**Kick-off: posable toy robot for toddlers**

Our nursery retailers want a robot figure for children from 12 months that rewards every grip and push. We sell preschool toys under our own label, build tooling in our own toolroom and assemble at hand benches. Plan for 60,000 a year.

What the child does:
- turns the head all the way round, swings arms and legs, and opens and shuts the hands
- changes the face by hand, between four expressions
- presses the head for a squeak and the chest for an electronic sound, with no more than 10 N
- pushes the robot along a level floor

Targets:
- Height 300 mm, within 5 mm. Width at most 180 mm, for our standard window box.
- Mass at most 560 g with batteries.
- It stands on a level floor with the arms in any pose. Limbs stay where they are put, also with 20 g in a hand.
- The sound uses our stock sound chip at 4.5 V. The circuit draws about 30 mA while it plays. One set of batteries gives 2,000 plays of 3 seconds.
- Factory cost at most 6 euros, batteries included.

Safety, to our own abuse tests:
- A boot takes a sideways pull of 70 N, and the chest button a push of 110 N, without breaking or letting anything loose.
- Nothing that fits the 31.7 mm small-parts cylinder comes off under a 70 N pull.
- Batteries are reached only with a tool, and whatever fastens their cover stays with it.

Parents replace batteries; nothing else is serviced. Bought items should be catalogue goods. Processes and suppliers are open.

The designer's answer:

**What the brief turns into**

The hard case is the boot. A 70 N pull acts 11 mm above the floor. With the hips at 88 mm the lever is 77 mm, so each hip must take 5.4 N m. The second case is 110 N on a button with electronics behind it. Posing loads are small: 20 g at 80 mm from the shoulder is 0.016 N m.

**1. No motor, and no wire across a turning joint**

The child supplies all motion, and friction holds each pose. Battery, board, speaker and switch all sit in the torso. A lamp or a switch in the head would need a wire through a neck that turns endlessly. The squeak is therefore an air reed.

**2. Shells split front and back**

Torso, head and legs are each a front and a back, parted in the plane of the joint axes. Shafts and journals are laid into half bearings and trapped when the shell closes. A left-right split would put seams down the face and make the hip axle a threading job.

The shells are ABS, 2.7 mm thick. Polypropylene is lighter, but shrinks about three times as much, and the 37 mm neck bearing has only 0.2 mm of clearance a side. The cost limit rules out painting, so the shells' colours are moulded in.

Upright, the height is 88 mm to the hips, 151.5 mm to the ears and 61 mm to the top of the head button: 300.5 mm. The shoulders are 108 mm wide. The box then leaves 36 mm a side for each arm; arm and hand use about 26.

**3. One axle through both hips**

A separate pin for each leg would have only half of the 24.6 mm pelvis to hold it: 5.4 N m over 12.3 mm is 440 N. One 14 mm acetal axle through both legs halves that.

- Slots core the axle to an even wall. Its section modulus is about 210 mm³, so the boot pull gives 5,390 / 210 = 26 MPa, well under acetal's yield of about 60. With the leg swung level the slots leave only about 130 mm³, and the pull gives about 40 MPa.
- Each leg runs on two bearings 26 mm apart, which see about 205 N each. A flange behind the inner bearing keeps the leg on.
- An O-ring of 10 x 2.5 at each end is the brake, estimated at 0.24 N m. Bowed level, with a hand holding the boots, the upper body asks for 0.37 kg x 9.81 x 0.10 m = 0.36 N m; two brakes give 0.48.

**4. Arms that snap on, hands that pinch**

Closed two-part arms would need two more tools and more screws. For cost, each arm is one ABS moulding, open toward the body. It snaps over a split acetal pin that is keyed in the torso. An O-ring of 9.5 x 1.5 brakes it with an estimated 0.09 N m. Arm and load need about 0.025.

The jaw is one moulding, the same for both hands. Its cheeks are moulded 0.2 mm a side too close for the arm's knuckle, and pinch it with about 7 N. The brake is 2 x 7 N x 0.3 x 3.9 mm = 0.016 N m, against 0.0095 for 20 g at the tip plus the jaw's own weight. A return spring would be one more small part.

**5. Ears that change the face**

Two drums of 52 mm diameter carry four printed pairs of eyes behind the goggles. They share a flat acetal shaft with both ears, so either ear turns both eyes. A leaf spring on a four-sided cam gives four stops. A sliding strip of faces would need end stops and a slot in the head.

The same leaf, used again, presses the neck's flange up against the torso's collar and brakes the head.

**6. A button that is also the loudspeaker**

A speaker behind a fixed grille would need its own place beside the switch. Here the 20 mm speaker sits in the chest button and its magnet presses a rubber dome switch. The dome closes within 1 mm; the button stops at 1.4 mm.

A blow must not reach the board. Two legs of the button pass the board's edges and land on a pillar from the torso back. Their end flanges have 2 x 7 x 1.5 = 21 mm², so 110 N gives 5 MPa.

The head button works a bought bellows squeaker through 12 mm, with about 7 N.

**7. Small cells, well locked in**

Three LR44 cells give 4.5 V and weigh 5.7 g. Three AAA cells weigh about 35 g and would use nearly all the mass reserve. Button cells are dangerous if swallowed, so the door hooks in by two tongues and closes with a captive M3 screw in a brass insert.

2,000 plays x 3 s x 30 mA is 50 mAh, from a nominal 120.

**8. Wheels hidden in the boots**

Each boot has two 20 mm polypropylene wheels on steel pins, 36 mm apart and 1.5 mm proud of the sole. A boot pitches about 5 degrees before toe or heel touches. An ABS carrier holds the wheels ready while the leg is closed.

**Making**

- Shells, goggles, buttons, door, arms, jaws, ears, drums, carriers: injection-moulded ABS. At 60,000 a year the tools pay back, and the main shells draw straight forward or backward with no slides.
- Where the two mould halves meet at the crown and in the soles' openings, the faces lean by about 3 degrees so that they do not scuff.
- Hip axle, shoulder pins, eye shaft: moulded acetal, which slides well on ABS. Wheels: moulded polypropylene.
- Leaf springs and battery contacts: stamped from stainless spring strip.
- Label: pad-printed on the torso front's flat boss before assembly. Board: two-layer FR4.
- Bought: squeaker, speaker, dome switch, plugs and sockets, cells, O-rings, wheel pins, insert, captive screw, 21 thread-forming screws.

**Assembly**

1. Screw goggles and a leaf into the head front. Lay in the eye shaft with drums and ears, then button and squeaker; close with four screws.
2. Put wheels in their carriers and O-rings on the hip axle. Close each leg round axle and carrier with three screws.
3. Set insert and contacts in the torso back, solder the two battery leads and press them into their clip.
4. Into the torso front go chest button, board, the speaker's plug, second leaf, shoulder pins, head and legs.
5. Plug in the battery leads, which are long enough for the back to lie alongside. Close with five screws; the leads fold into the belly.
6. Fit cells and door. Snap on the jaws, fit the shoulder O-rings, press on the arms.

For service, one screw frees the door and stays in it.

**Check against the brief**

- Height: met, 300.5 mm upright. Width: met, about 160 mm over the jaws' cheeks.
- Mass: estimated 526 g; to be weighed.
- Head, limbs, hands, four faces, rolling: met by layout. The arms swing about 320 degrees, from ear to ear; a steeply raised arm stands in the ears' way, so the head turns full circle only with the arms lower. Whether that will do is a question for the buyer; if not, arms or ears must be shorter.
- Press forces: 2 N by the dome switch's rating, about 7 N estimated for the squeaker; to be tested.
- Holding poses and 20 g: to be tested, since the brake torques are estimates. The hips have the least reserve, 0.48 against 0.36 N m, and less with the arms raised and loaded: the arms and 20 g in a hand then raise the 0.36 to about 0.42. If they slip, the O-rings need more squeeze. The jaws depend on their cheeks keeping their pinch.
- Standing on the level: met by estimate. Swinging both arms from front to back moves the centre of mass by 44 g x 60 mm / 526 g = 5 mm, and 20 g in a hand adds 20 g x 80 mm / 546 g = 3 mm, of about 13 mm available.
- Boot pull: to be tested. The axle sees 26 MPa with the leg straight down and about 40 with it swung level, against a yield of about 60. The leg's back shell is estimated at 19 MPa, enough for a pull of seconds but with little in hand for a lasting one; the pelvis walls are not worked out, and must be before release.
- Chest push: 5 MPa at the stop; pillar and back shell to be tested.
- Small parts under 70 N: to be tested, above all jaws and arms, which rely on snaps. What pull those snaps hold has yet to be calculated. The label is printed straight on the torso front, as the eyes are on their drums, so it has no piece to lose. Film glued to ABS peels at roughly 0.8 N per mm of width, so 21.5 mm x 0.8 = 17 N would free a piece that a child can choke on.
- Supply: 4.5 V nominal; its sag under load is to be tested. 2,000 plays to be tested, since small cells give less than their nominal charge at 30 mA, and 2 uA asleep takes another 18 mAh a year. If they fall short, the bay must take larger cells. The chip's output option must suit the transistor that drives the speaker.
- Battery access: met by layout, since the door opens only when its M3 screw is undone with a screwdriver, and its tapped hole keeps the screw. That it stays shut through the abuse tests is to be tested.
- Catalogue goods: to be confirmed for the squeaker, the dome switch and the captive screw, since the layout depends on their sizes.
- Cost: not costed; the sum against 6 euros must be done before tools are cut.

Trade-offs I accept: with wheels blocked and torso upright it tips backward at a slope of about 5 degrees, and with wheels free it rolls away on a slope. Bowed level without a hand on its boots it topples, because its centre of mass moves some 70 mm forward and the toes reach only 50. That one stays open: if the buyer wants a bow to stand, the boots must be longer. The shell screws lie in deep wells and need a slim bit.

design.py (build123d, millimetres) builds the pieces and their assembly, and ends with product, the parts list, where each made piece names the folder of its shop programs. Its other words: bodies: what moves as one, the first standing still; joins: how the copies of a body hold; joints: a tree, each at 0 in the pose drawn; holds_by: the pair that keeps a setting, or hand, or load; lifted: off the floor for this move; flexible: thin and springy; stops: copies that meet at the end of a range; rolls: how it runs on the floor; springs: their two ends; cables: drawn only; order: each copy with the way it comes from, and how far; show: about six seconds of the product at work; along: threaded on before the wire is fixed; bends: pressed aside as the other moves; yearly: how many are made in a year; spec: the ratings, loads, sizes and flows of such a product; turn: leaves its place by turning; tools: tool points with their payload. Part 1 of 3:

FILE: design.py
"""Activity robot for toddlers: moulded shells, posed by hand, with turning eyes, a squeaker and a sound button."""

import math
from bisect import bisect
from functools import cache
from itertools import accumulate

from build123d import *

# An outline is a list of corners (u, v) or (u, v, radius); one that is symmetric is given for u > 0 only.

LEAN = 7
HEAD_TURN = -32
ARM_RAISED = {"right": 0, "left": 44}
JAW_OPEN = {"right": 28, "left": 43}

# Shells: each is a front and a back, parted at y = 0
FRONT, BACK = -1, 1
WALL = 2.7
DRAFT = 1.5
LIP_W, LIP_H, LIP_PLAY = 1.2, 1.5, 0.1
PLAY, FIT, GRIP = 0.25, 0.1, 0.04  # a side: clearance of slides, clearance of pivots, interference of pressed pieces
NECK_FIT, HIP_FIT = 0.2, 0.15  # a side: clearance of the journals that lie between two shells
CONE = 0.07  # slope of turned faces that lie along the draw
SHUT_OFF = 0.055  # slope of a face in whose window the mould's halves meet
INSIDE_R = 0.5  # of the wall: the radius of inside corners

# Head: origin in the middle of the ear axis
EAR_Z = 151.5  # above the hip axis
HEAD_OUTLINE = [(0, -48), (23, -45.2), (37, -40.3), (48.5, -33.5), (56, -25.5), (59.1, -15), (59.8, 0), (59.1, 13), (56.3, 23), (50, 30.2), (39, 35.7), (22, 39.4), (0, 40.6)]
HEAD_DEPTH, HEAD_FULL = 33, (4, 3.3)
NECK_R, NECK_Z, NECK_BLEND = 22.5, -49.3, 1.5
JOURNAL_R, JOURNAL_H, THROAT_R, NECK_FLANGE_R, NECK_FLANGE_H = 18.5, 3, 15, 21.5, 2.5
TRACK_R, TRACK_ROUND = 15.8, 0.8  # the neck's brake runs on a rounded crest under the flange
CROWN_ROWS, CROWN_BLEND = [(36, -18.2, 18.2, 13, 13), (44.3, -16.8, 16.8, 11.7, 11.7)], 1.5
GOGGLES_OUTLINE = [(6.5, -13, 4), (12.5, -25.2, 10), (42.5, -20.5, 12), (45, -1, 40), (43, 17, 13), (15.5, 22.6, 9), (6, 12.7, 2)]
GOGGLES_PROUD, GOGGLES_WALL = 0.8, 2.2
EYE_X, WINDOW_W, WINDOW_H, WINDOW_R, WINDOW_EDGE = 23.7, 19.5, 24, 6.5, 2.6
EAR_R, EAR_RIM_X, EAR_CAP_R, EAR_TIP_X, EAR_WALL = 17.3, 67.6, 12.4, 71, 2.2
BUTTON_W, BUTTON_D, BUTTON_TOP = 23, 14, 61
SLOT_W, SLOT_H, SLOT_PITCH = 9.6, 4.3, 6.1

# Torso: origin in the middle of the hip axis
HIP_Z = 88
CHEST_OUTLINE = [(0, 32), (20, 33), (35, 37.5), (45, 45), (50, 55), (51.7, 67), (51.3, 79), (47.5, 89.5), (38, 95.3), (20, 97.2), (0, 97.5)]
CHEST_Z, CHEST_DEPTH, CHEST_FULL = 66, {FRONT: 36.5, BACK: 31}, (2.25, 2.25)
WAIST_ROWS = [(29, -40.3, 40.3, 25.6, 23), (40, -42.3, 42.3, 27.8, 24.5), (54, -45.5, 45.5, 30, 26)]
HIPS_OUTLINE = [(0, -11.5), (14, -11), (29, -6), (38.5, 6), (41.7, 21), (43, 34), (42, 46), (36, 58), (21, 64), (0, 65)]
HIPS_Z, HIPS_DEPTH, HIPS_FULL = 33, {FRONT: 28, BACK: 25.3}, (2.7, 2.3)
PELVIS_X, BELT_Z = 12.3, 24.3
BRIEFS_OUTLINE, BELT_LINE = [(PELVIS_X, -20), (PELVIS_X, BELT_Z, 10.5), (52, BELT_Z), (52, 70)], [(52, 40), (15, 31.3)]
SHOULDER_Z, SHOULDER_X, SHOULDER_R = 78.5, 54, 21
COLLAR_R = 25.5
CHEST_BUTTON_Z, CHEST_BUTTON_R, CHEST_BUTTON_Y = 64, 14, -44
RING_R, RING_Y = 17.5, -39.5
SOUND_HOLE_D, SOUND_HOLE_R = 2.2, 5.4
PANEL_OUTLINE = [(25, 64.5, 2.5), (42, 67, 2.5), (37, 91.5, 2), (24.5, 83.5, 2.5)]
RIB_OUTLINES = [[(23.5, 58.6, 1.3), (31, 59.3, 0.7), (31, 56.6, 1.3), (41, 58.3, 1.3), (41.3, 63.8, 1.3), (23.5, 62.1, 1.3)],
                [(22.5, 50, 1.3), (29.5, 50.7, 0.7), (29.5, 48, 1.3), (39, 50, 1.3), (39.7, 55.5, 1.3), (22.5, 53.5, 1.3)]]
BREAST_OUTLINES = [[(22, 65, 2), (22.3, 83.5, 2)], [(18.5, 47.5, 2), (21.3, 63, 2)]]
BIB_OUTLINE, BIB_CONE = [(8.5, 76, 3), (15.5, 96.3, 3)], [(37, 76), (33.8, 87, 20), (25.2, 99)]
CHEVRON_OUTLINE = [(0, 83.2, 1.2), (8.4, 88.6, 1.2), (6.6, 91.6, 1.2), (0, 87.2, 0.8)]
LABEL_W, LABEL_H, LABEL_Z, LABEL_Y, LABEL_TILT = 36, 21.5, 32.3, -30.8, -15  # printed on the flat of its boss

# Leg (the left one): origin on the floor under the middle of the hip axis. Rows: z, inner x, outer x, depth in front, depth behind
BALL_X, BALL_R, BALL_CAP_R, BALL_BLEND = 29.6, 22.5, 13, 1.5
THIGH_ROWS = [(43.6, 14.4, 63.3, 30, 25.5), (54, 14.2, 62.2, 29.6, 26.3), (64, 14, 58.6, 27.3, 25.5), (73, 14, 53.2, 23, 22.5), (81, 15, 46.5, 16.3, 16)]
SUNK_ROWS, SUNK_FULL = [(43.6, 16.4, 61.3, 28), (54, 16.3, 60.1, 27.6), (64, 16.5, 56.4, 25.1), (73, 16.8, 51, 20.4), (81, 17.6, 44.3, 14)], 2.6  # the thigh's sunk front
THIGH_FULL, SHIN_FULL = {FRONT: 3.2, BACK: 2.45}, {FRONT: 3.1, BACK: 2.45}  # 2 is an ellipse, more is squarer
KNEE_X, KNEE_Y, KNEE_R = 37.8, -3, 26  # the sunk front's edge lies round this upright axis
KNEE_EDGE = [(0, 50.4), (7, 50.5), (13, 51.2), (18, 53.2), (23, 55.6), (30, 56), (41, 54.8), (53, 53.9), (64, 54.6), (72, 58), (76, 64), (77.5, 73), (77.5, 86)]  # degrees from the front, and z
KNEE_SLOPE, KNEE_ROUND = 15, 1.8  # the step falls outward, and its edge is rounded
BUCKLE_OUTLINE, BUCKLE_Z, BUCKLE_Y = [(4.6, 51.2, 3), (7.6, 62.3, 3)], 57, -29.2
SHIN_ROWS = [(7, 18.5, 64.5, 29.5, 20), (30, 18.3, 63.3, 28.6, 22), (49, 17.5, 61.3, 27.4, 22.5)]
FOOT_X, FOOT_Z, ANKLE_BLEND = 41.7, 11, 1.5
FOOT_OUTLINE = [(0, -17), (13, -14.5), (23, -7), (28, 2.5), (28.8, 11), (27.6, 19.5), (23, 29), (13, 36), (0, 38.3)]
FOOT_DEPTH, FOOT_FULL = {FRONT: 46, BACK: 22.3}, (2.2, 2.2)
STRAP_AXIS, STRAP_SECTION = (-16, 3.5), [(0, -12), (27, -11), (32.4, -9, 1.3), (34.1, 0, 24), (32.4, 9, 1.3), (27, 11), (0, 12)]
SOLE_Z = 1.5  # the wheels stand so far proud; a boot pitches 5 degrees before toe or heel catches it
SOLE_ROWS = [(-2, 10.7, 72.7, 50, 24.2), (22, 12.5, 70.9, 48.8, 23.2)]
SOLE_OUTLINE = [(36, SOLE_Z), (36, 10.3), (22.3, 10.3, 1.5), (19, 17.6, 2.5)]
STUD_Z, STUD_R, STUD_PITCH, STUD_PROUD = 9.5, 4.4, 10.9, 1.7

# Arm (the left one): origin on the shoulder axis in the robot's middle plane; outlines are in y and z
HUB_R, HUB_X, HEX_R, HEX_TURN, HEX_BLEND, HUB_END_X = 19.6, 67.5, 17.9, 11, 1.2, 78.6
ARM_X, ARM_W, ARM_WALL = 68.6, 16.2, 2.3
ARM_RIM = [(0, SHOULDER_X + 0.3), (20.7, SHOULDER_X + 0.3), (27, ARM_X - ARM_W / 2), (44, ARM_X - ARM_W / 2), (90, 63.3)]  # radius, x
HINGE, KNUCKLE_R, KNUCKLE_W, CHEEK_R = (-8.5, -33.5), 5, 16.4, 6.3
KNUCKLE_X = ARM_X + (KNUCKLE_W - ARM_W) / 2
CLAW, CLAW_R, CLAW_BORE_R, CLAW_TIP_Z = (-28.3, -53), 21.5, 10.2, -56.6
LIMB_OUTLINE = [(-8.8, -7), (-9.8, -36.5), (-25.5, CLAW_TIP_Z), (-60, CLAW_TIP_Z), (-60, -80), (24, -80), (24, -25), (8, -7)]
ELBOW, ELBOW_R = (-15, -19), 32
BACK_SLOPE, BACK_TURN = [(-70, 0), (6, 0, 14), (36, -22)], 9  # the outer face falls away toward the elbow
CUFF_ANGLES, CUFF_W, CUFF_PROUD = (-37, -58), 6.4, 1.4
JAW_CENTRE, JAW_R, JAW_BORE_R, JAW_HEEL = (-19.1, -18.8), 20.2, 9.6, [(-2.5, -3.8), (-13, -11.6)]  # from the hinge, shut
JAW_ROOT_W, JAW_TAPER = 21.8, 5.4
JAW_WALL, JAW_EDGE, JAW_DRAW = 2.1, 1, 35  # a channel, open on its gripping side; it leaves the mould so many degrees forward of upright
PIN_BARB, PIN_SLOT, PIN_RECESS_R = 0.65, 2, 6.1

# Thread-forming screws: diameter, length, head, pilot hole
SHELL_SCREW, SMALL_SCREW = (2.9, 9.5, 5.5, 2.35), (2.2, 6.5, 4.2, 1.8)
WELL_FLOOR = 2.2
# x, z, and the y where the back's tube meets the front's boss
HEAD_SCREWS = [(x, z, -10) for x in (-44, 44) for z in (-24, 22)]
TORSO_SCREWS = [(-27.5, 85, -9), (27.5, 85, -9), (-29, 38, -6), (29, 38, -6), (0, 15, -10)]
LEG_SCREWS = [(BALL_X, HIP_Z + 12.5, -6), (FOOT_X, 37, -13)]
THIGH_SCREW, THIGH_WELL_Y = (55.5, 58, 0), 6.5  # its well opens on the thigh's outer flank, so far behind the seam
THIGH_PILOT_Y = -8.5

# Flat lands for the moulds' gates, under the neck and behind the left arm: x, z
HEAD_GATE_X, TORSO_GATE, GATE_LAND = 19.5, (SHOULDER_X + 0.25, SHOULDER_Z - 9), (3.6, 2.4)

# Eyes: two drums on a flat shaft that the ears turn
DRUM_R, DRUM_X, DRUM_WALL, DRUM_HUB_X = 26, (13.2, 37), 2.2, 41
BAR_W, BAR_T, BAR_X = 9, 4, 56  # the flat eye shaft
CAM_AF, CAM_CORNER, CAM_X = 12, 1.5, 2.6  # four flats for four faces
SHAFT_R, SHAFT_X, SHAFT_RIB_X = 6.5, 10.1, (10.7, 12.1)  # the shaft's collars run under two ribs, which take the leaf's force off the ears
EAR_FLANGE_R, EAR_FLANGE_X = 20, (52.6, 54.6)
GOGGLES_BACK_Y, GOGGLES_RELIEF_X, LUG_X, LUG_T = -20, 11, 48.7, 2
LEAF_T, LEAF_W, LEAF_R, LEAF_CORNER, LEAF_FREE = 0.5, 8, 2, 1, -8  # a free leaf stands 8 degrees more open, and presses with 5 to 6 N
LEAF_HEEL, LEAF_RISE, LEAF_REACH = 4, 15, 24
LEAF_RAMP, LEAF_RAMP_L = 50, 5.5  # its tip is turned down, so that the cam or the neck's flange rides up on the free leaf
DETENT_SCREW = (0, -CAM_AF / 2 - LEAF_RISE, -19.5)  # x, z and y; this leaf indexes the eyes

# Squeaker: a bought accordion bellows with its reed; a press drives 4 mL through the reed
BUTTON_TRAVEL, BUTTON_FLANGE, BUTTON_SEAT_Z = 12, 2, 41.3
SHELF_Z, BELLOWS_CAP_R, BELLOWS_CAP_H, BELLOWS_WALL, BELLOWS_FOLDS = 17.5, 7, 1.6, 0.3, 4
BELLOWS_R, BELLOWS_ROOT_R, BELLOWS_ROUND = 12.5, 9.2, 0.8  # crests, roots and rounding of the folds, which a finger closes with about 7 N
BELLOWS_PRELOAD, DOME_PRELOAD = 0.6, 0.2  # the bellows and the dome switch stand higher than their rooms
NOZZLE_R, NOZZLE_L, NOZZLE_WALL, REED_L, REED_COLLAR = 4, 6, 1, 9, 1
VENTS = [(5 * math.cos(k * math.pi / 3), 5 * math.sin(k * math.pi / 3) - 2) for k in range(6)]

# Pivots and their friction brakes
NECK_FOOT_Z = NECK_Z - JOURNAL_H - NECK_FLANGE_H - CONE * (NECK_FLANGE_R - TRACK_R)
BRAKE_SCREW = (8.4, EAR_Z + NECK_FOOT_Z - LEAF_RISE, -11)  # a second leaf presses the neck's flange up
HIP_R, HIP_END_X, HIP_WEB, HIP_SLOT_Z = 7, 47.4, 2.2, (1.3, 3.9)  # one axle runs through the pelvis and both balls
HIP_FLANGES = {"pelvis": (8.2, 7.6, 9.6), "ball": (9.5, 15.6, 17.8)}  # radius, from x, to x
HIP_KEY_T, HIP_KEY_Z = 2.4, 10.5  # two lugs key the axle in the pelvis walls
HIP_RIBS = {"bearing": (39.3, 41), "brake": (43.2, 45.6)}  # in each ball
HIP_RING, HIP_CORD, HIP_SQUEEZE, HIP_GROOVE = 10, 2.5, 0.45, 3.2  # an O-ring in a groove at each end brakes its leg with about 0.24 N m
HIP_RING_X = sum(HIP_RIBS["brake"]) / 2
PIN_RING, PIN_CORD, PIN_SQUEEZE, PIN_GROOVE = 9.5, 1.5, 0.27, 2  # an O-ring in a groove of each shoulder pin brakes the arm
PIN_R, PIN_KEY, PIN_FLANGE_R, PIN_ROOT_X, PIN_SPLIT_X, PIN_BARB_X = 4.7, 5.6, 8.5, 35, 62, 74
PIN_TAPER, PIN_RING_X, PIN_BEAD_X, BULKHEAD_X, BULKHEAD_ROOT = 0.012, 57.5, 60.2, (36, 37.8), 1
STUB_R, STUB_L, STUB_BARB, STUB_EDGE = 2.5, 1.4, 0.5, 0.15  # the jaw's pivots ride up a ramp in the knuckle, and drop into its bore
CHEEK_PINCH = 0.2  # each cheek is moulded so much closer than the knuckle lets it sit, and brakes the jaw with 7 N
CHEEK_L, CHEEK_ROOT = 7.4, 1  # each cheek springs over this length from the hinge, on a rounded root

# Sound unit
PRESS, CAP_SEAT_Y, CAP_BACK_Y, CAP_FLANGE_R, CAP_WALL = 1.4, -36.3, -34.5, 15.6, 2
CAP_FLAT = 15  # a flat on the flange keeps the gate's scar off the torso
SPEAKER_D, SPEAKER_H, SPEAKER_RIM, SPEAKER_RIM_H, SPEAKER_TRAY, SPEAKER_FLOOR, SPEAKER_CUP, SPEAKER_Y = 20, 4, 1.6, 0.5, 2, 14.6, 10, -36.3
DOME_D, DOME_H, DOME_TRAVEL, DOME_PEG_D, DOME_PEG_X, DOME_BARB = 10, 6, 1, 1.5, 4, 0.35
BOARD_W, BOARD_H, BOARD_T, BOARD_SCREW_X, BOARD_NOTCH = 49, 26, 1.6, 20.5, (2.8, 2.2)
BOARD_HOLES = [(BOARD_SCREW_X, 2.4), (DOME_PEG_X, DOME_PEG_D)]  # x and diameter, in pairs
BOARD_Y = SPEAKER_Y + SPEAKER_H + DOME_H
STOP_Y, STOP_W, STOP_Z = -19, 7, (13.4, 14.9)  # two legs of the button pass the board and stop on a pillar of the back
SOCKETS = {"J1": (-13, -8, 180), "J2": (13, 8, 0)}  # supply and speaker: x, y and turn
SOCKET_W, SOCKET_D, SOCKET_H, SOCKET_PITCH, SOCKET_OFFSET = 5.9, 4.5, 6, 2, 0.55  # JST PH, its body offset from its pins

# Battery bay for three IEC LR44 cells
CELL_D, CELL_H, CELLS = 11.6, 5.4, 3
BAY_Z, BAY_X, BAY_FLOOR_Y, BAY_WALL = 64, 14.3, 16.8, 2
CELL_STOP_X = (8.45, 9.6)  # ribs that stop the cells before a knock can bend the contacts
DOOR_X, DOOR_Z, DOOR_Y, DOOR_T, DOOR_SCREW_Z = 17.5, (39.5, 79.5), 29, 2, 45
TONGUE_X, TONGUE_W, TONGUE_L, DOOR_SWING = 10, 6, 2.5, 30  # the door hooks in by two tongues and swings shut
NAIL_W, NAIL_GAP = 9, 1.3  # a notch under the door takes a fingernail, and the scar of the door's gate
DOOR_SCREW, DOOR_SCREW_NECK, DOOR_SCREW_THREAD = (3, 14, 5.6, 2.5), 2.2, 5  # captive M3: diameter, length, head and tap drill; its neck; its thread's length
DOOR_BOSS_T = 3  # tapped M3; the screw's neck slides 6 in it, and its thread leaves the insert after 5
INSERT_D, INSERT_L = 4, 6  # brass, set from inside against a shoulder
INSERT_Y = DOOR_Y + DOOR_BOSS_T - DOOR_SCREW[1] + DOOR_SCREW_THREAD
CLIP_X, CLIP_Y, CLIP_Z, LEAD_D = -13, 12, 42, 1  # a slotted rib grips the battery leads
CONTACT_T, CONTACT_R, CONTACT_CORNER, CONTACT_FREE = 0.2, 0.8, 0.6, -9  # the free leaf stands 9 degrees more open, and presses with 1.3 to 2.6 N
CONTACT_W, CONTACT_LEAF_W, CONTACT_TAIL_W, CONTACT_TAIL_Y, CONTACT_TOP_Y = 11.4, 5, 3.4, 10, 27.3

# Wheels, two in each boot
WHEEL_R, WHEEL_W, WHEEL_Y, AXLE_D, AXLE_L = 10, 10, (-30, 6), 3, 16
CARRIER_X, CARRIER_Y, CARRIER_FLANGE_Z = (5.8, 9.6), (-41, 16.6), SOLE_Z + WALL + 0.5


# Outlines and sculpted bodies

def both_ways(half):
    """The whole of a symmetric outline."""
    return [*half, *((-u, *rest) for u, *rest in reversed(half) if u)]


def outline(corners, plane=Plane.XY, inset=0.0):
    """A face with rounded corners, looking along the plane's normal."""
    if sum(a[0] * b[1] - b[0] * a[1] for a, b in zip(corners, corners[1:] + corners[:1])) < 0:
        corners = corners[::-1]
    spots, bends = [Vector(*c[:2]) for c in corners], []
    for k, (spot, corner) in enumerate(zip(spots, corners)):
        a, b = (spot - spots[k - 1]).normalized(), (spots[(k + 1) % len(spots)] - spot).normalized()
        turn = math.atan2(a.cross(b).Z, a.dot(b))
        inward = Vector(-a.Y - b.Y, a.X + b.X).normalized()
        spot = spot + inward * (inset / math.cos(turn / 2))
        r = max(corner[2] - math.copysign(1, turn) * inset, 0.5) if len(corner) > 2 else 0
        cut = r * abs(math.tan(turn / 2))
        bends.append((spot - a * cut, spot + inward * math.copysign(r / math.cos(turn / 2) - r, turn), spot + b * cut, r))
    edges = []
    for before, (start, middle, end, r) in zip(bends[-1:] + bends, bends):
        edges += [Edge.make_line(before[2], start), *([Edge.make_three_point_arc(start, middle, end)] if r else [])]
    return plane * Face(Wire(edges))


def prism(corners, start, end, draft=DRAFT, inset=0.0, axis="y"):
    """An outline in x and z (along x: in y and z) that narrows from start to end."""
    way = math.copysign(1, end - start)
    plane = Plane((0, start, 0), (-way, 0, 0), (0, way, 0)) if axis == "y" else Plane((start, 0, 0), (0, way, 0), (way, 0, 0))
    face = outline([((-way if axis == "y" else way) * u, *rest) for u, *rest in corners], plane, inset)
    if not draft:
        return Solid.extrude(face, plane.z_dir * abs(end - start))
    far = outline([((-way if axis == "y" else way) * u, *rest) for u, *rest in corners], plane.offset(abs(end - start)), inset + abs(end - start) * math.tan(math.radians(draft)))
    return Solid.make_loft([face.outer_wire(), far.outer_wire()], ruled=True)


def rib(corners, root, tip, axis="y"):
    """A rib that has its outline at the tip and thickens toward the root."""
    return prism(corners, root, tip, 0.6, -abs(root - tip) * math.tan(math.radians(0.6)), axis)


def rectangle(u0, u1, v0, v1, r=0):
    return [(u, v, r) if r else (u, v) for u, v in ((u0, v0), (u1, v0), (u1, v1), (u0, v1))]


def block(x0, x1, y0, y1, z0, z1):
    return Solid.make_box(abs(x1 - x0), abs(y1 - y0), abs(z1 - z0), Plane((min(x0, x1), min(y0, y1), min(z0, z1))))


def turned(profile, axis="z", at=(0, 0, 0), seam=(0, 1, 0)):
    """A body of revolution from corners (radius, place along the axis)."""
    along = Vector(*(float(axis == name) for name in "xyz"))
    across = Vector(0, 0, 1) if axis == "y" else Vector(seam)
    return Solid.revolve(outline(profile, Plane(at, across, across.cross(along))), 360, Axis(at, along))


def peg(r, start, end, at, draft=0.7, axis="y"):
    """A round boss or hole, r at start, that widens toward end."""
    centre = (at[0], 0, at[1]) if axis == "y" else (0, *at)
    return turned([(0, start), (r, start), (r + abs(end - start) * math.tan(math.radians(draft)), end), (0, end)], axis, centre)


def half(shape, side):
    """What lies on one side of the parting."""
    return shape.cut(block(-200, 200, 0, -side * 200, -200, 200))


def quarter(a, b, full, steps, last=0.0):
    """Points (u, v) at even steps on a full oval from (a, 0) to u = last x a, with draft, after one point beyond the parting."""
    lean = math.tan(math.radians(DRAFT))
    top = math.acos(last ** (full[0] / 2))
    fine = [(abs(math.cos(t)) ** (2 / full[0]), math.sin(t) ** (2 / full[1])) for t in (top * (1 - math.cos(math.pi * k / 600)) / 2 for k in range(601))]
    fine = [Vector(u * (a - lean * b * v), b * v) for u, v in fine]
    run = [0, *accumulate((q - p).length for p, q in zip(fine, fine[1:]))]
    step = run[-1] / steps
    spots = [(bisect(run, k * step) - 1, k * step) for k in range(1, steps)]
    points = [fine[0], *(fine[i] + (fine[i + 1] - fine[i]) * ((s - run[i]) / (run[i + 1] - run[i])) for i, s in spots), fine[-1]]
    return [(points[1].X + 2 * lean * step, -points[1].Y), *((p.X, p.Y) for p in points)]


@cache
def pillow(edge, centre, depth, full, side, wall=0.0, x=0.0):
    """Half a cushion: its outline at the parting shrinks toward the centre as it rises to depth."""
    curve = Edge.make_spline([(u, v - centre) for u, v in edge], tangents=[(1, 0), (-1, 0)])
    rim = [curve.position_at(k / 20) + curve.tangent_at(k / 20).rotate(Axis.Z, 90) * wall for k in range(21)]
    rim += [Vector(-p.X, p.Y) for p in rim[-2:0:-1]]
    reach = min(p.length for p in rim)
    rings = [Wire([Edge.make_spline([(x + p.X * u / reach, side * v, centre + p.Y * u / reach) for p in rim], periodic=True, parameters=list(range(41)))])
             for u, v in quarter(reach, depth - wall, full, 11, 0.12)]
    return half(Solid.make_loft(rings), side)


@cache
def trunk(rows, full, side, wall=0.0):
    """Half a limb through rows (z, x0, x1, depth in front, depth behind)."""
    rings = []
    for z, x0, x1, *depths in rows:
        flank = quarter((x1 - x0) / 2 - wall, depths[side == BACK] - wall, (full, full), 8)
        spots = [((x0 + x1) / 2 + u, side * v, z) for u, v in [*flank, *((-u, v) for u, v in flank[-2::-1])]]
        rings.append(Wire([Edge.make_spline(spots, parameters=list(range(len(spots)))), Edge.make_line(spots[-1], spots[0])]))
    return half(Solid.make_loft(rings), side)


def border(shape, body):
    """The edges of shape that lie in the body's skin and are creases between it and a cut, clear of the parting."""
    skin = Compound([f for f in body.faces() if f.geom_type != GeomType.PLANE])
    own = [f for f in shape.faces() if f.geom_type != GeomType.PLANE and skin.distance_to(f.position_at(0.5, 0.5)) < 0.001]
    edges = [e for f in own for e in f.edges()]
    return [e for e in edges if edges.count(e) == 1 and abs((e @ 0.5).Y) > 0.1]


def blended(body, other, r):
    """Two half bodies as one, with a fillet where they meet."""
    with BuildPart() as both:
        add([body, other])
        fillet([e for e in new_edges(body, other, combined=both.part) if e.geom_type != GeomType.LINE and abs((e @ 0.5).Y) > 0.1], r)
    return both.part


def relief(body, corners, start, edge, inset=0.0):
    """A raised field on a front: the outline cut out of a body that is a little larger than the shell, with its edge rounded."""
    with BuildPart() as field:
        add(prism(corners, start, -41, 1, inset))
        add(body, mode=Mode.INTERSECT)
        if edge:
            fillet([e for e in border(field.part, body) if (e @ 0.5).Y < start - 0.1], edge)
    return field.part


def slope(y, z, tilt):
    """The plane of a front that leans back by tilt."""
    return Plane((0, y, z), (1, 0, 0), Vector(0, -1, 0).rotate(Axis.X, -tilt))


def plaque(body, plane, edge):
    """A boss with a flat, leaning top."""
    with BuildPart() as boss:
        add(body)
        split(bisect_by=plane, keep=Keep.BOTTOM)
        if edge:
            fillet(min(boss.faces(), key=lambda f: (f.normal_at() - plane.z_dir).length).edges(), edge)
    return boss.part


def head_body(side, wall=0.0):
    return pillow(tuple(HEAD_OUTLINE), -2, HEAD_DEPTH, HEAD_FULL, side, wall)


def chest_body(side, wall=0.0):
    return pillow(tuple(CHEST_OUTLINE), CHEST_Z, CHEST_DEPTH[side], CHEST_FULL, side, wall)


def foot_body(side, wall=0.0):
    return pillow(tuple(FOOT_OUTLINE), FOOT_Z, FOOT_DEPTH[side], FOOT_FULL, side, wall, FOOT_X)


@cache
def torso_bodies(side, wall=0.0):
    """Chest, waist, briefs, shoulders and collar; with a wall, the rooms inside them."""
    hips, waist = pillow(tuple(HIPS_OUTLINE), HIPS_Z, HIPS_DEPTH[side], HIPS_FULL, side, wall), trunk(tuple(WAIST_ROWS), 2.4, side, wall)
    with BuildPart() as briefs:
        add(hips)
        add(prism(both_ways(BRIEFS_OUTLINE), -side, side * 30, 2.5, wall), mode=Mode.INTERSECT)
        if wall in (0, WALL):
            fillet([e for e in border(briefs.part, hips) if (e @ 0.5).Z < BELT_Z + 5 and abs((e @ 0.5).X) > 5], INSIDE_R * wall or 2)
        with BuildPart(mode=Mode.INTERSECT):
            add(prism(both_ways([(52, -20), *BELT_LINE]), -side, side * 30, 2.5, wall))
            if wall:  # the belt's ledge has the full wall, and the waist's room runs down past it
                extrude(waist.faces().sort_by(Axis.Z)[0], amount=WAIST_ROWS[0][0] - BELT_Z)
            if wall and side == FRONT:  # the ledge ends square beside the hollow of the label's boss
                add(prism(rectangle(-LABEL_W / 2, LABEL_W / 2, BELT_Z, LABEL_Z), -side, side * 30, inset=wall / 2))
        if not wall:
            fillet([e for e in border(briefs.part, hips) if (e @ 0.5).Z > BELT_Z + 5.5], 0.8)
    x, r, top = SHOULDER_X - wall, SHOULDER_R - wall, EAR_Z + NECK_Z - wall * 1.1
    shoulder = [(0, 20), (r - 3.5, 20), (r - 0.3, 40, 30), (r + 0.2, x - 0.4, INSIDE_R * wall or 1.2), (0, x + 0.3)]
    collar = [(0, 82), (COLLAR_R - wall, 82), (COLLAR_R - wall, top - CONE * (COLLAR_R - wall - JOURNAL_R), 1.2), (0, top + CONE * JOURNAL_R)]
    round_ones = [turned([(u, way * v, *rest) for u, v, *rest in shoulder], "x", (0, 0, SHOULDER_Z), (0, -side, 0)) for way in (1, -1)] + [turned(collar, seam=(0, -side, 0))]
    return [chest_body(side, wall), waist, briefs.part, *(half(body, side) for body in round_ones)]


def bib_body(wall):
    return turned([(0, 70), (BIB_CONE[0][0] - wall, 70), *((r - 1.1 * wall, *rest) for r, *rest in BIB_CONE), (0, BIB_CONE[-1][1])])


def chest_bosses(wall=0.0):
    """The button's ring, the bib and the label's boss."""
    ring = [(0, -24), (RING_R + 1.3 - wall, -24), (RING_R + 0.3 - wall, RING_Y + wall, max(1.6 - wall, 0.5)), (0, RING_Y + wall)]
    with BuildPart() as oval:
        for y, grow in ((-15, 2.4), (-38, 0.9)):
            with BuildSketch(Plane.XZ.offset(-y)), Locations((0, LABEL_Z)):
                Ellipse(LABEL_W / 2 + grow - wall, LABEL_H / 2 + grow - 0.4 - wall)
        loft()
    return [turned(ring, "y", (0, 0, CHEST_BUTTON_Z)),
            relief(bib_body(wall), both_ways(BIB_OUTLINE), -12, 0 if wall else 1.3, wall),
            plaque(oval.part, slope(LABEL_Y, LABEL_Z, LABEL_TILT).offset(-wall), INSIDE_R * wall or 0.9)]


def chest_relief():
    """Armour: a panel and two stepped ribs on each side, two plates behind the ring, a chevron on the bib."""
    flank = [relief(chest_body(FRONT, -1), PANEL_OUTLINE, -6, 0.8), *(relief(chest_body(FRONT, -1.1), corners, -14, 0.55) for corners in RIB_OUTLINES)]
    plates = [relief(chest_body(FRONT, -1.6), both_ways(corners), -20, 1.1) for corners in BREAST_OUTLINES]
    chevron = relief(bib_body(-1.1), both_ways(CHEVRON_OUTLINE), -26, 0.55)
    return [*flank, *(field.mirror(Plane.YZ) for field in flank), *plates, chevron]


def thigh_scoop(wall=0.0):
    """All that lies within the sunk front's edge, which dips under the buckle and sweeps up into a stripe on each side."""
    edge = [(math.radians(angle), z - wall) for angle, z in [*((-angle, z) for angle, z in KNEE_EDGE[:0:-1]), *KNEE_EDGE]]
    rings = []
    for depth in (1, 32):
        spots = [Vector(KNEE_X + depth * math.tan(a), KNEE_Y + wall - depth, z - (depth / math.cos(a) - KNEE_R) * math.tan(math.radians(KNEE_SLOPE))) for a, z in edge]
        corners = [spots[-1], *(Vector(p.X, p.Y, 2 * HIP_Z) for p in (spots[-1], spots[0])), spots[0]]
        rings.append(Wire([Edge.make_spline(spots, parameters=list(range(len(spots)))), *(Edge.make_line(p, q) for p, q in zip(corners, corners[1:]))]))
    return Solid.make_loft(rings, ruled=True)


def thigh_body(side, wall=0.0):
    """The knee band, with stripes up both sides of a sunk front."""
    with BuildPart() as thigh:
        add(trunk(tuple(THIGH_ROWS), THIGH_FULL[side], side, wall))
        split(bisect_by=Plane((0, 0, THIGH_ROWS[0][0] + 0.1 + wall), (1, 0, 0), (0, -side * 0.06, 1)))
        if not wall:
            fillet([e for e in thigh.faces().sort_by(Axis.Z)[0].edges() if e.geom_type != GeomType.LINE], 1.5)
        if side == FRONT:
            with BuildPart(mode=Mode.SUBTRACT):
                add(thigh_scoop(wall))
                add(trunk(tuple(SUNK_ROWS), SUNK_FULL, side, wall), mode=Mode.SUBTRACT)
            if not wall:
                fillet([e for e in border(thigh.part, trunk(tuple(THIGH_ROWS), THIGH_FULL[side], side)) if 48 < (e @ 0.5).Z < THIGH_ROWS[-1][0] - 0.1], KNEE_ROUND)
    return thigh.part


@cache
def leg_bodies(side, wall=0.0):
    """Hip ball, thigh, shin, foot and sole; with a wall, the rooms inside them."""
    r, flat = BALL_R - wall, PELVIS_X + 0.2 + wall
    with BuildPart() as ball:
        add(Solid.make_sphere(r, Plane((BALL_X, 0, HIP_Z), (0, -side, 0), (1, 0, 0))))
        add(turned([(0, flat), (30, flat + 1), (30, 60), (0, 60)], "x", (0, 0, HIP_Z), (0, -side, 0)), mode=Mode.INTERSECT)
        add(turned([(0, 40), (BALL_CAP_R + 0.8 - wall, 40), (BALL_CAP_R - wall, BALL_X + r - 2.4, 1.5), (0, BALL_X + r + 0.3)], "x", (0, 0, HIP_Z), (0, -side, 0)))
    with BuildPart() as sole:
        add(trunk(tuple(SOLE_ROWS), 2.25, side, wall))
        edge = both_ways(SOLE_OUTLINE if side == FRONT else SOLE_OUTLINE[:2])
        add(prism([(FOOT_X + u, *rest) for u, *rest in edge], -side * 0.5, side * 54, 0.6, wall), mode=Mode.INTERSECT)
        if not wall:
            fillet(border(sole.part, trunk(tuple(SOLE_ROWS), 2.25, side)), 1)
    foot = foot_body(side, wall).cut(block(0, 90, -60, 60, -30, 6))
    return [half(ball.part, side), thigh_body(side, wall), trunk(tuple(SHIN_ROWS), SHIN_FULL[side], side, wall), foot, sole.part]


def buckle(wall=0.0):
    return plaque(prism([(KNEE_X + u, *rest) for u, *rest in both_ways(BUCKLE_OUTLINE)], -20, -33, 4, wall - 0.4), slope(BUCKLE_Y, BUCKLE_Z, 6).offset(-wall), 0 if wall else 1.3)


def boot_relief():
    """The strap over the instep and three studs on the toe cap."""
    strap = turned(STRAP_SECTION, "x", (FOOT_X, *STRAP_AXIS)) & block(0, 90, -60, -22, 14, 60)
    toe = trunk(tuple(SOLE_ROWS), 2.25, FRONT)
    studs = []
    for k in (-1, 0, 1):
        spot, normal = min(toe.find_intersection_points(Axis((FOOT_X + k * STUD_PITCH, 0, STUD_Z), (0, -1, 0))), key=lambda hit: hit[0].Y)
        studs.append(Solid.make_sphere(STUD_R, Plane(spot - normal * (STUD_R - STUD_PROUD), (0, 1, 0), (0, 0, 1))))
    return [strap, *studs]


# What the shells share: bosses, screw wells and lips

def skin_y(skin, x, z):
    """Where a line along y leaves a shell's skin."""
    return max((hit[0].Y for hit in skin.find_intersection_points(Axis((x, 0, z), (0, 1, 0)))), key=abs)


def boss(screw, x, z, top):
    """A boss that rises from a front."""
    return peg(screw[0] * 1.08, top, -60, (x, z))


def pilot(screw, x, z, top, floor):
    """A pilot hole with its lead-in."""
    r, way = screw[3] / 2, math.copysign(1, floor - top)
    return turned([(0, top - way), (r + 0.3, top - way), (r + 0.3, top), (r, top + way * 0.4), (r - 0.0105 * abs(floor - top), floor), (0, floor)], "y", (x, 0, z))


def leaf_seat(x, z, top):
    """The boss for a leaf spring's screw, and a bar with two horns that keep the leaf from turning."""
    edge = LEAF_W / 2 + 0.15
    bar = rib(rectangle(x - edge - 1.4, x + edge + 1.4, z + 2.4, z + 3.8), -36, top + 1.5)
    return [boss(SHELL_SCREW, x, z, top), bar.cut(prism(rectangle(x - edge, x + edge, z - 5, z + 5), top, top + 2, -1))]


def tubes(screws):
    return [peg(SHELL_SCREW[2] / 2 + 2, y, 60, (x, z)) for x, z, y in screws]


def wells(screws):
    """The screws' ways in from the back."""
    r, hole = SHELL_SCREW[2] / 2 + 0.3, SHELL_SCREW[0] / 2 + 0.15
    return [turned([(0, y), (hole, y), (hole, y + WELL_FLOOR), (r, y + WELL_FLOOR), (r + 0.6, y + 52), (0, y + 52)], "y", (x, 0, z)) for x, z, y in screws]


def with_bosses(room, skin, side, screws):
    """A shell's room, less the bosses of a front or the tubes of a back."""
    with BuildPart() as hollow:
        add(room)
        add(tubes(screws) if side == BACK else [boss(SHELL_SCREW, *screw) for screw in screws], mode=Mode.SUBTRACT)
        if side == FRONT:
            add([pilot(SHELL_SCREW, x, z, y, skin_y(skin, x, z) + WALL) for x, z, y in screws])
    return hollow.part


def footprint(bodies):
    """The face that half bodies cover at the parting."""
    with BuildSketch() as sketch:
        for body in bodies:
            add([Plane.XZ.to_local_coords(f) for f in body.faces().filter_by(GeomType.PLANE) if abs(f.center().Y) < 1e-4])
    return sketch.sketch


def lip(bodies, gaps, groove=False):
    """The back's tongue along the inner half of the wall, or the front's rebate for it; gaps are left at the bearings."""
    play = LIP_PLAY * groove
    with BuildPart() as strip:
        with BuildSketch(Plane.XZ):
            add(footprint(bodies(BACK, WALL - LIP_W - 0.1 - play)))
            if not groove:
                add(footprint(bodies(BACK, WALL - 0.1)), mode=Mode.SUBTRACT)
            add([outline(gap, inset=2 * play) for gap in gaps], mode=Mode.SUBTRACT)
        extrude(amount=LIP_H + play)
    return strip.part


def spigots(bodies, gaps, screws):
    """All of a back that reaches over the parting."""
    return [*lip(bodies, gaps).solids(), *(half(tube, FRONT) for tube in tubes(screws))]


# Head

HEAD_LIP_GAPS = [rectangle(-27, 27, -60, -30), rectangle(-19, 19, 30, 50), rectangle(-70, 70, -22, 22)]


def head_bodies(side, wall):
    return [head_body(side, wall)]


def shaft_ribs():
    """They reach from the back over the eye shaft's collars, and their noses press it down onto the leaf."""
    nose = prism([(-0.5, SHAFT_R - 0.1), (-4, SHAFT_R + 1.1), (-4, SHAFT_R - 0.1)], -20, 20, 0, axis="x")
    return [rib(rectangle(way * SHAFT_RIB_X[0], way * SHAFT_RIB_X[1], SHAFT_R + 0.06, SHAFT_R + 8), 36, -3.5).cut(nose) for way in (1, -1)]


def head_spigots():
    return [*spigots(head_bodies, HEAD_LIP_GAPS, HEAD_SCREWS), *(half(body, FRONT) for body in shaft_ribs())]


@cache
def head_skin(side):
    foot, top = NECK_Z - JOURNAL_H, CROWN_ROWS[-1][0]
    neck = [(0, -38), (NECK_R, -38), (NECK_R, NECK_Z + 0.5, 0.8), (JOURNAL_R - NECK_FIT, NECK_Z + 0.2), (JOURNAL_R - NECK_FIT, foot), (NECK_FLANGE_R, foot - 0.25),
            (NECK_FLANGE_R, foot - NECK_FLANGE_H), (0, NECK_FOOT_Z - CONE * TRACK_R)]
    with BuildPart() as crown:  # the collar round the button
        add(trunk(tuple(CROWN_ROWS), 3.4, side))
        split(bisect_by=Plane((0, 0, top - 0.05), (1, 0, 0), (0, side * SHUT_OFF, 1)), keep=Keep.BOTTOM)
        fillet([e for e in crown.faces().sort_by(Axis.Z)[-1].edges() if e.geom_type != GeomType.LINE], 2)
    with BuildPart() as skin:
        add(blended(blended(head_body(side), crown.part, CROWN_BLEND), half(turned(neck, seam=(0, -side, 0)), side), NECK_BLEND))
        add(block(HEAD_GATE_X - GATE_LAND[0] / 2, HEAD_GATE_X + GATE_LAND[0] / 2, 0, side * GATE_LAND[1], NECK_FOOT_Z, NECK_FOOT_Z + 1))
    return skin.part


@cache
def head_room(side):
    """The hollow of a half, with its bearings, guides and bosses."""
    seam, flange = (0, -side, 0), (BUTTON_W / 2 + BUTTON_FLANGE, BUTTON_D / 2 + BUTTON_FLANGE)
    throat = [(0, -34), (NECK_R - WALL, -34), (NECK_R - WALL, NECK_Z + WALL + 0.3), (THROAT_R, NECK_Z + WALL),
              (THROAT_R, NECK_FOOT_Z + CONE * (TRACK_R - THROAT_R), TRACK_ROUND), (TRACK_R, NECK_FOOT_Z), (TRACK_R, -62), (0, -62)]
    bearing = [(0, 45), (EAR_FLANGE_R + 0.5, 45), (EAR_FLANGE_R + 0.5, EAR_FLANGE_X[1] + 0.05), (EAR_R + 0.45, EAR_FLANGE_X[1] + 0.25), (EAR_R + 0.45, 63), (0, 63)]
    stop_z, ledge = BUTTON_SEAT_Z - BUTTON_FLANGE - BUTTON_TRAVEL, SHELF_Z - NOZZLE_L - REED_COLLAR - 0.2
    with BuildPart() as room:
        add(head_body(side, WALL))
        add(half(turned(throat, seam=seam), side))
        add([half(turned([(r, way * x) for r, x in bearing], "x", seam=seam), side) for way in (1, -1)])  # for the ears
        add(rib(rectangle(-flange[0] - PLAY, flange[0] + PLAY, 33, BUTTON_SEAT_Z - 0.05), 0, side * (flange[1] + PLAY)))  # for the button's flange
        add(rib(rectangle(-BUTTON_W / 2 - PLAY, BUTTON_W / 2 + PLAY, 35, 48), 0, side * (BUTTON_D / 2 + PLAY)))
        add(half(turned([(0, 30), (10.8, 30), (10.8, 38.3), (0, 39)], seam=seam), side))  # for the bellows' top fold
        for way in (1, -1):  # ribs guide the flange at its corners, down to ledges that stop it
            x = flange[0] + PLAY + 0.2
            add(rib(rectangle(way * 9.7, way * 11.3, stop_z - 1.1, 46), side * 36, side * (flange[1] + PLAY + 0.05)), mode=Mode.SUBTRACT)
            add(rib(rectangle(way * x, way * (x + 1.6), stop_z - 0.5, 46), side * 36, side), mode=Mode.SUBTRACT)
            add(rib(rectangle(way * 10.4, way * (x + 1), stop_z - 1.6, stop_z), side * 36, side * (flange[1] - 1.2)), mode=Mode.SUBTRACT)
        with BuildPart(mode=Mode.SUBTRACT):  # half of the bellows' shelf, with a gusset
            add(rib(rectangle(-7, 7, SHELF_Z - 1.9, SHELF_Z - 0.1), side * 36, 0))
            add(rib(rectangle(-0.7, 0.7, SHELF_Z - 1, SHELF_Z + 6), side * 36, side * (BELLOWS_R + 0.6)))
            Cylinder(NOZZLE_R + 0.3, 50, mode=Mode.SUBTRACT)
        if side == FRONT:
            add(lip(head_bodies, HEAD_LIP_GAPS, groove=True))
            add(prism(both_ways(GOGGLES_OUTLINE), GOGGLES_BACK_Y, -36, 1, -0.2))
            add([*(boss(SMALL_SCREW, x, 0, GOGGLES_BACK_Y) for x in (-LUG_X, LUG_X)), *leaf_seat(*DETENT_SCREW)], mode=Mode.SUBTRACT)
            for screw, x, z, top in ((SMALL_SCREW, -LUG_X, 0, GOGGLES_BACK_Y), (SMALL_SCREW, LUG_X, 0, GOGGLES_BACK_Y), (SHELL_SCREW, *DETENT_SCREW)):
                add(pilot(screw, x, z, top, skin_y(head_body(FRONT), x, z) + 2.1))
        else:
            add(shaft_ribs(), mode=Mode.SUBTRACT)
            add([peg(1.2, 36, 28, vent, 1) for vent in VENTS])
            add(rib(rectangle(-2.5, 2.5, ledge - 1.4, ledge), 36, 1.8), mode=Mode.SUBTRACT)  # keeps the reed in the nozzle
    return with_bosses(room.part, head_body(side), side, HEAD_SCREWS)


def make_head_front():
    with BuildPart() as shell:
        add(head_skin(FRONT))
        add(head_room(FRONT), mode=Mode.SUBTRACT)
    return shell.part


def make_head_back():
    with BuildPart() as shell:
        add(head_skin(BACK))
        add(head_room(BACK), mode=Mode.SUBTRACT)
        add(head_spigots())
        add(wells(HEAD_SCREWS), mode=Mode.SUBTRACT)
    return shell.part


# Torso

TORSO_LIP_GAPS = [rectangle(-60, 60, 66, 110), rectangle(-20, 20, -20, HIP_KEY_Z + 2)]


def battery_box(wall=0.0):
    """The flat rise of the back that takes the door."""
    top = DOOR_Y + DOOR_T
    box = prism(rectangle(-DOOR_X - 4, DOOR_X + 4, DOOR_Z[0] - 4, DOOR_Z[1] + 6.5, 6), 12, top - (4.2 if wall else 0), 3, wall)
    return box if wall else box.fillet(1.2, box.faces().sort_by(Axis.Y)[-1].edges())


def battery_bay():
    """The door's recess, the cells' trough with its stops, a slot at each end for a contact, and the door screw's way."""
    r = CELL_D / 2 + 0.15
    with BuildPart() as bay:
        add(rib(rectangle(-DOOR_X - 0.15, DOOR_X + 0.15, DOOR_Z[0] - 0.25, DOOR_Z[1] + 0.15, 2.6), DOOR_Y + 4, DOOR_Y))
        add(rib(rectangle(-NAIL_W / 2, NAIL_W / 2, DOOR_Z[0] - NAIL_GAP, DOOR_Z[0] + 2, 0.8), DOOR_Y + 4, DOOR_Y))
        add(rib(rectangle(-BAY_X, BAY_X, BAY_Z - r, BAY_Z + r), DOOR_Y + 1, BAY_FLOOR_Y))
        for x in (-1, 1):
            for z in (-1, 1):
                for (near, far), reach in (((BAY_X - 2.4, BAY_X - 1.25), 1.8), (CELL_STOP_X, 2.6)):
                    add(rib(rectangle(x * near, x * far, BAY_Z + z * (r - reach), BAY_Z + z * (r + 1)), BAY_FLOOR_Y - 1, DOOR_Y - 1), mode=Mode.SUBTRACT)
            add(block(x * (BAY_X - 1.1), x * BAY_X, BAY_FLOOR_Y + 1, BAY_FLOOR_Y - BAY_WALL, BAY_Z - CONTACT_TAIL_W / 2 - 0.3, BAY_Z + CONTACT_TAIL_W / 2 + 0.3))
        d = DOOR_SCREW[0]
        add(turned([(0, INSERT_Y), (d / 2 + 0.15, INSERT_Y), (d / 2 + 1, DOOR_Y + 0.5), (0, DOOR_Y + 0.5)], "y", (0, 0, DOOR_SCREW_Z)))
    return bay.part


def button_stop():
    """A ribbed pillar that reaches from the back over the parting, and takes a blow on the chest button past the board."""
    w, (near, far) = STOP_W / 2, STOP_Z
    side = [(w, -far), (w, -near), (0.7, -near), (0.7, -0.7), (6, -0.7), (6, 0.7), (0.7, 0.7), (0.7, near), (w, near), (w, far)]
    return rib([(x, CHEST_BUTTON_Z + z) for x, z in both_ways(side)], DOOR_Y, STOP_Y)

def lead_clip():
    with BuildPart() as clip:
        add(rib(rectangle(CLIP_X - 3.5, CLIP_X + 3.5, CLIP_Z - 0.7, CLIP_Z + 0.7), DOOR_Y, CLIP_Y))
        add(rib(rectangle(CLIP_X - LEAD_D / 2, CLIP_X + LEAD_D / 2, CLIP_Z - 2, CLIP_Z + 2), CLIP_Y - 1, CLIP_Y + 4), mode=Mode.SUBTRACT)
    return clip.part


def torso_spigots():
    return [*spigots(torso_bodies, TORSO_LIP_GAPS, TORSO_SCREWS), half(button_stop(), FRONT)]


def hip_key(grow, x0, x1):
    """A lug on top of the hip axle, drawn both ways from the parting."""
    return [rib(rectangle(x0, x1, 5, HIP_KEY_Z + 2 * grow), 0, side * (HIP_KEY_T / 2 + grow)) for side in (FRONT, BACK)]


def key(grow, x0, x1):
    """The square root of a shoulder pin, standing on a corner."""
    r = PIN_KEY + grow
    return prism([(r, 0), (0, r), (-r, 0), (0, -r)], x0, x1, 0, axis="x")


@cache
def torso_skin(side):
    chest, waist, briefs, *shoulders, collar = torso_bodies(side)
    for body, r in ((waist, 3), (shoulders[0], 3), (shoulders[1], 3), (collar, 2)):
        chest = blended(chest, body, r)
    with BuildPart() as skin:
        add([chest, briefs])
        add(block(SHOULDER_X - 1, TORSO_GATE[0], 0, side * GATE_LAND[1], TORSO_GATE[1] - GATE_LAND[0] / 2, TORSO_GATE[1] + GATE_LAND[0] / 2))
        for body in [*chest_relief(), *chest_bosses()] if side == FRONT else [battery_box()]:
            add(body)
    return skin.part


@cache
def torso_room(side):
    """The hollow of a half, with its bearings, bulkheads and bosses."""
    seam, bore, (flange, _, face) = (0, -side, 0), HIP_R + FIT, HIP_FLANGES["pelvis"]
    seat = [(0, 6), (flange + 0.3, 6), (flange + 0.3, face + 0.1), (0, face + 0.1 + CONE * flange)]  # for a flange of the hip axle
    with BuildPart() as room:
        for body in torso_bodies(side, WALL):
            add(body)
        for way in (1, -1):  # bulkheads behind the shoulder pins' inner flanges
            before, bulkhead = room.part, rib(rectangle(way * BULKHEAD_X[0], way * BULKHEAD_X[1], SHOULDER_Z - 11, 105), side * 36, 0)
            add(bulkhead, mode=Mode.SUBTRACT)
            fillet([e for e in new_edges(before, bulkhead, combined=room.part) if abs((e @ 0.5).Y) > 0.1], BULKHEAD_ROOT)
        for body in chest_bosses(WALL) if side == FRONT else [battery_box(WALL)]:
            add(body)
        add(half(turned([(0, 90), (JOURNAL_R, 90), (JOURNAL_R, 108), (0, 108)], seam=seam), side))
        add(half(turned([(0, -15), (bore, -15), (bore, 15), (0, 15)], "x", seam=seam), side))
        add(hip_key(FIT / 2, -15, 15)[side == BACK])
        add([half(turned([(r, way * x) for r, x in seat], "x", seam=seam), side) for way in (1, -1)])
        add(half(key(0.15, -60, 60).moved(Location((0, 0, SHOULDER_Z))), side))
        if side == FRONT:
            add(lip(torso_bodies, TORSO_LIP_GAPS, groove=True))
            r = CHEST_BUTTON_R + 0.35
            add(turned([(0, -25), (CAP_FLANGE_R + 0.45, -25), (CAP_FLANGE_R + 0.3, CAP_SEAT_Y), (r, CAP_SEAT_Y), (r - 0.08, -42), (0, -42)], "y", (0, 0, CHEST_BUTTON_Z)))
            for x in (-BOARD_SCREW_X, BOARD_SCREW_X):
                add(boss(SMALL_SCREW, x, CHEST_BUTTON_Z, BOARD_Y), mode=Mode.SUBTRACT)
                add(pilot(SMALL_SCREW, x, CHEST_BUTTON_Z, BOARD_Y, BOARD_Y - 5.6))
            add(leaf_seat(*BRAKE_SCREW), mode=Mode.SUBTRACT)
            add(pilot(SHELL_SCREW, *BRAKE_SCREW, -29))
        else:
            r = CELL_D / 2 + 0.15 + BAY_WALL
            add(block(-DOOR_X - 1.5, DOOR_X + 1.5, DOOR_Y - 2.2, 40, DOOR_Z[0] + 2, DOOR_Z[1] + 2), mode=Mode.SUBTRACT)
            add(rib(rectangle(-BAY_X - BAY_WALL, BAY_X + BAY_WALL, BAY_Z - r, BAY_Z + r, 2), 36, BAY_FLOOR_Y - BAY_WALL), mode=Mode.SUBTRACT)
            mouth, hole = INSERT_Y - INSERT_L, INSERT_D / 2
            add([button_stop(), lead_clip(), rib(rectangle(-INSERT_D, INSERT_D, DOOR_SCREW_Z - INSERT_D, DOOR_SCREW_Z + INSERT_D + 1.2, 3.2), DOOR_Y, mouth)], mode=Mode.SUBTRACT)
            add(turned([(0, mouth - 1), (hole + 0.3, mouth - 1), (hole + 0.3, mouth), (hole, mouth + 0.4), (hole, INSERT_Y), (0, INSERT_Y)], "y", (0, 0, DOOR_SCREW_Z)))
            for x in (-TONGUE_X, TONGUE_X):
                add(rib(rectangle(x - TONGUE_W / 2 - 0.3, x + TONGUE_W / 2 + 0.3, DOOR_Z[1] - 2 * TONGUE_L - 1.3, DOOR_Z[1] + TONGUE_L + 0.4), 22, DOOR_Y + 0.15))
    return with_bosses(room.part, torso_skin(side), side, TORSO_SCREWS)


def make_torso_front():
    with BuildPart() as shell:
        add(torso_skin(FRONT))
        add(torso_room(FRONT), mode=Mode.SUBTRACT)
    return shell.part


def make_torso_back():
    with BuildPart() as shell:
        add(torso_skin(BACK))
        add(torso_room(BACK), mode=Mode.SUBTRACT)
        add(torso_spigots())
        add([*wells(TORSO_SCREWS), battery_bay()], mode=Mode.SUBTRACT)
    return shell.part


# Legs

LEG_LIP_GAPS = [rectangle(0, 20, HIP_Z - 11, HIP_Z + 11), rectangle(37.5, 60, HIP_Z - 17, HIP_Z + 25), rectangle(0, 80, -5, 12),
                rectangle(THIGH_SCREW[0] - 6, 70, THIGH_SCREW[1] - 5.5, THIGH_SCREW[1] + 7)]


def leg_wells():
    """The thigh's well runs out sideways, so that its thin side ends in a ledge and not in a knife edge."""
    (x, z, _), r = THIGH_SCREW, SHELL_SCREW[2] / 2 - 0.2
    slot = prism([(THIGH_WELL_Y, z - r, 2.2), (30, z - r - 0.4), (30, z + r + 0.4), (THIGH_WELL_Y, z + r, 2.2)], x, x + 10, 0, axis="x")
    return [*wells(LEG_SCREWS), wells([THIGH_SCREW])[0].fuse(slot)]


@cache
def leg_skin(side):
    ball, thigh, shin, foot, sole = leg_bodies(side)
    with BuildPart() as skin:
        add([ball, thigh])
        if side == FRONT:
            fillet(new_edges(ball, thigh, combined=skin.part).filter_by(GeomType.LINE, reverse=True).sort_by(SortBy.LENGTH)[-1], BALL_BLEND)
        for body in (blended(shin, foot, ANKLE_BLEND), sole):
            add(body)
        if side == FRONT:
            for body in [buckle(), *boot_relief()]:
                add(body)
    return skin.part


@cache
def leg_room(side):
    """The hollow of a half, with its seats, ribs and bosses."""
    end, bore, (flange, face, back) = CARRIER_Y[side == BACK] + side * 0.2, HIP_R + HIP_FIT, HIP_FLANGES["ball"]
    bed = [(0, 10), (bore, 10), (bore, face - 0.15 - CONE * (flange - bore)), (flange + 0.4, face - 0.12), (flange + 0.4, back + 1), (bore, back + 1), (bore, HIP_END_X - 1), (0, HIP_END_X - 1)]
    with BuildPart() as room:
        for body in [*leg_bodies(side, WALL), *([buckle(WALL)] if side == FRONT else [])]:
            add(body)
        add([rib(rectangle(*x, HIP_Z - 15, HIP_Z + 25), side * 30, 0) for x in HIP_RIBS.values()], mode=Mode.SUBTRACT)
        add(half(turned(bed, "x", (0, 0, HIP_Z), (0, -side, 0)), side))  # for the hip axle
        add(prism(rectangle(FOOT_X - CARRIER_X[1] - 0.1, FOOT_X + CARRIER_X[1] + 0.1, -8, 9), 0, end, math.degrees(math.atan(SHUT_OFF))))  # the sole's opening for the wheel carrier
        for x in (FOOT_X - AXLE_L / 2 + 0.8, FOOT_X + AXLE_L / 2 - 0.8):  # ribs that bear on the axle
            add(rib(rectangle(x - 0.8, x + 0.8, WHEEL_R + AXLE_D / 2 + 0.08, 23), side * 52, WHEEL_Y[side == BACK] - side * 5), mode=Mode.SUBTRACT)
        if side == FRONT:
            add(lip(leg_bodies, LEG_LIP_GAPS, groove=True))
            add(boss(SHELL_SCREW, *THIGH_SCREW), mode=Mode.SUBTRACT)
            add(pilot(SHELL_SCREW, *THIGH_SCREW, THIGH_PILOT_Y))
        else:
            add(tubes([THIGH_SCREW]), mode=Mode.SUBTRACT)
    return with_bosses(room.part, leg_skin(side), side, LEG_SCREWS)


@cache
def make_left_leg_front():
    with BuildPart() as shell:
        add(leg_skin(FRONT))
        add(leg_room(FRONT), mode=Mode.SUBTRACT)
    return shell.part


@cache
def make_left_leg_back():
    with BuildPart() as shell:
        add(leg_skin(BACK))
        add(leg_room(BACK), mode=Mode.SUBTRACT)
        add(spigots(leg_bodies, LEG_LIP_GAPS, LEG_SCREWS))
        add(leg_wells(), mode=Mode.SUBTRACT)
    return shell.part


def mirrored(left):
    with BuildPart() as right:
        add(left)
        mirror(about=Plane.YZ, mode=Mode.REPLACE)
    return right.part


def make_right_leg_front():
    return mirrored(make_left_leg_front())


def make_right_leg_back():
    return mirrored(make_left_leg_back())


def make_hip_axle():
    """Along x. Each leg runs on it in two bearings, behind a flange; slots core it to an even wall."""
    root, lip_r, (near, far) = HIP_R + HIP_FIT + HIP_SQUEEZE - HIP_CORD, HIP_R - 0.6, (HIP_RING_X + way * HIP_GROOVE / 2 for way in (-1, 1))
    flanges = [corner for r, x0, x1 in HIP_FLANGES.values() for lean in [CONE * (r - HIP_R)] for corner in ((HIP_R, x0 - lean), (r, x0), (r, x1), (HIP_R, x1 + lean))]
    end = [(HIP_R, near - 0.1), (root, near), (root, far), (lip_r, far + 0.1), (lip_r, far + 0.6), (root, HIP_END_X - 0.2), (2.4, HIP_END_X), (0, HIP_END_X)]
    (_, a, b), (_, c, d) = HIP_FLANGES.values()
    bays = [(-a + 0.2, a - 0.2), *((way * x0, way * x1) for x0, x1 in ((b + 0.2, c - 0.2), (d + 0.2, 28), (30, near - 2.4)) for way in (1, -1))]
    with BuildPart() as axle:
        add(turned([*((r, -x) for r, x in reversed(flanges + end)), *flanges, *end], "x"))
        for way in (1, -1):
            add(hip_key(0, way * (a + 0.3), way * (PELVIS_X - 0.3)))
        for side in (FRONT, BACK):
            add([rib(rectangle(*bay, way * HIP_SLOT_Z[0], way * HIP_SLOT_Z[1]), side * 10, side * HIP_WEB / 2) for bay in bays for way in (1, -1)], mode=Mode.SUBTRACT)
            add([rib(rectangle(way * (near - 1), way * (far - 0.2), -1.6, 1.6), side * 10, 0) for way in (1, -1)], mode=Mode.SUBTRACT)
    return axle.part


# Pieces in the head

def goggles_windows(grow=0.0):
    """The funnels to the eyes; grown by a wall, their outsides."""
    return [prism(rectangle(x - WINDOW_W / 2, x + WINDOW_W / 2, -WINDOW_H / 2, WINDOW_H / 2, WINDOW_R), -36, -21, 4 + 1.5 * bool(grow), -0.85 - grow) for x in (-EYE_X, EYE_X)]


@cache
def goggles_skin():
    def at_window(edge):
        return math.hypot(abs((edge @ 0.5).X) - EYE_X, (edge @ 0.5).Z) < WINDOW_H / 2 + 5

    face = head_body(FRONT, -GOGGLES_PROUD)
    with BuildPart() as skin:
        add(prism(both_ways(GOGGLES_OUTLINE), GOGGLES_BACK_Y, -36, 1))
        add(face, mode=Mode.INTERSECT)
        add(goggles_windows(), mode=Mode.SUBTRACT)
        fillet([e for e in border(skin.part, face) if at_window(e)], WINDOW_EDGE)
        fillet([e for e in border(skin.part, face) if not at_window(e)], 1.1)
    return skin.part
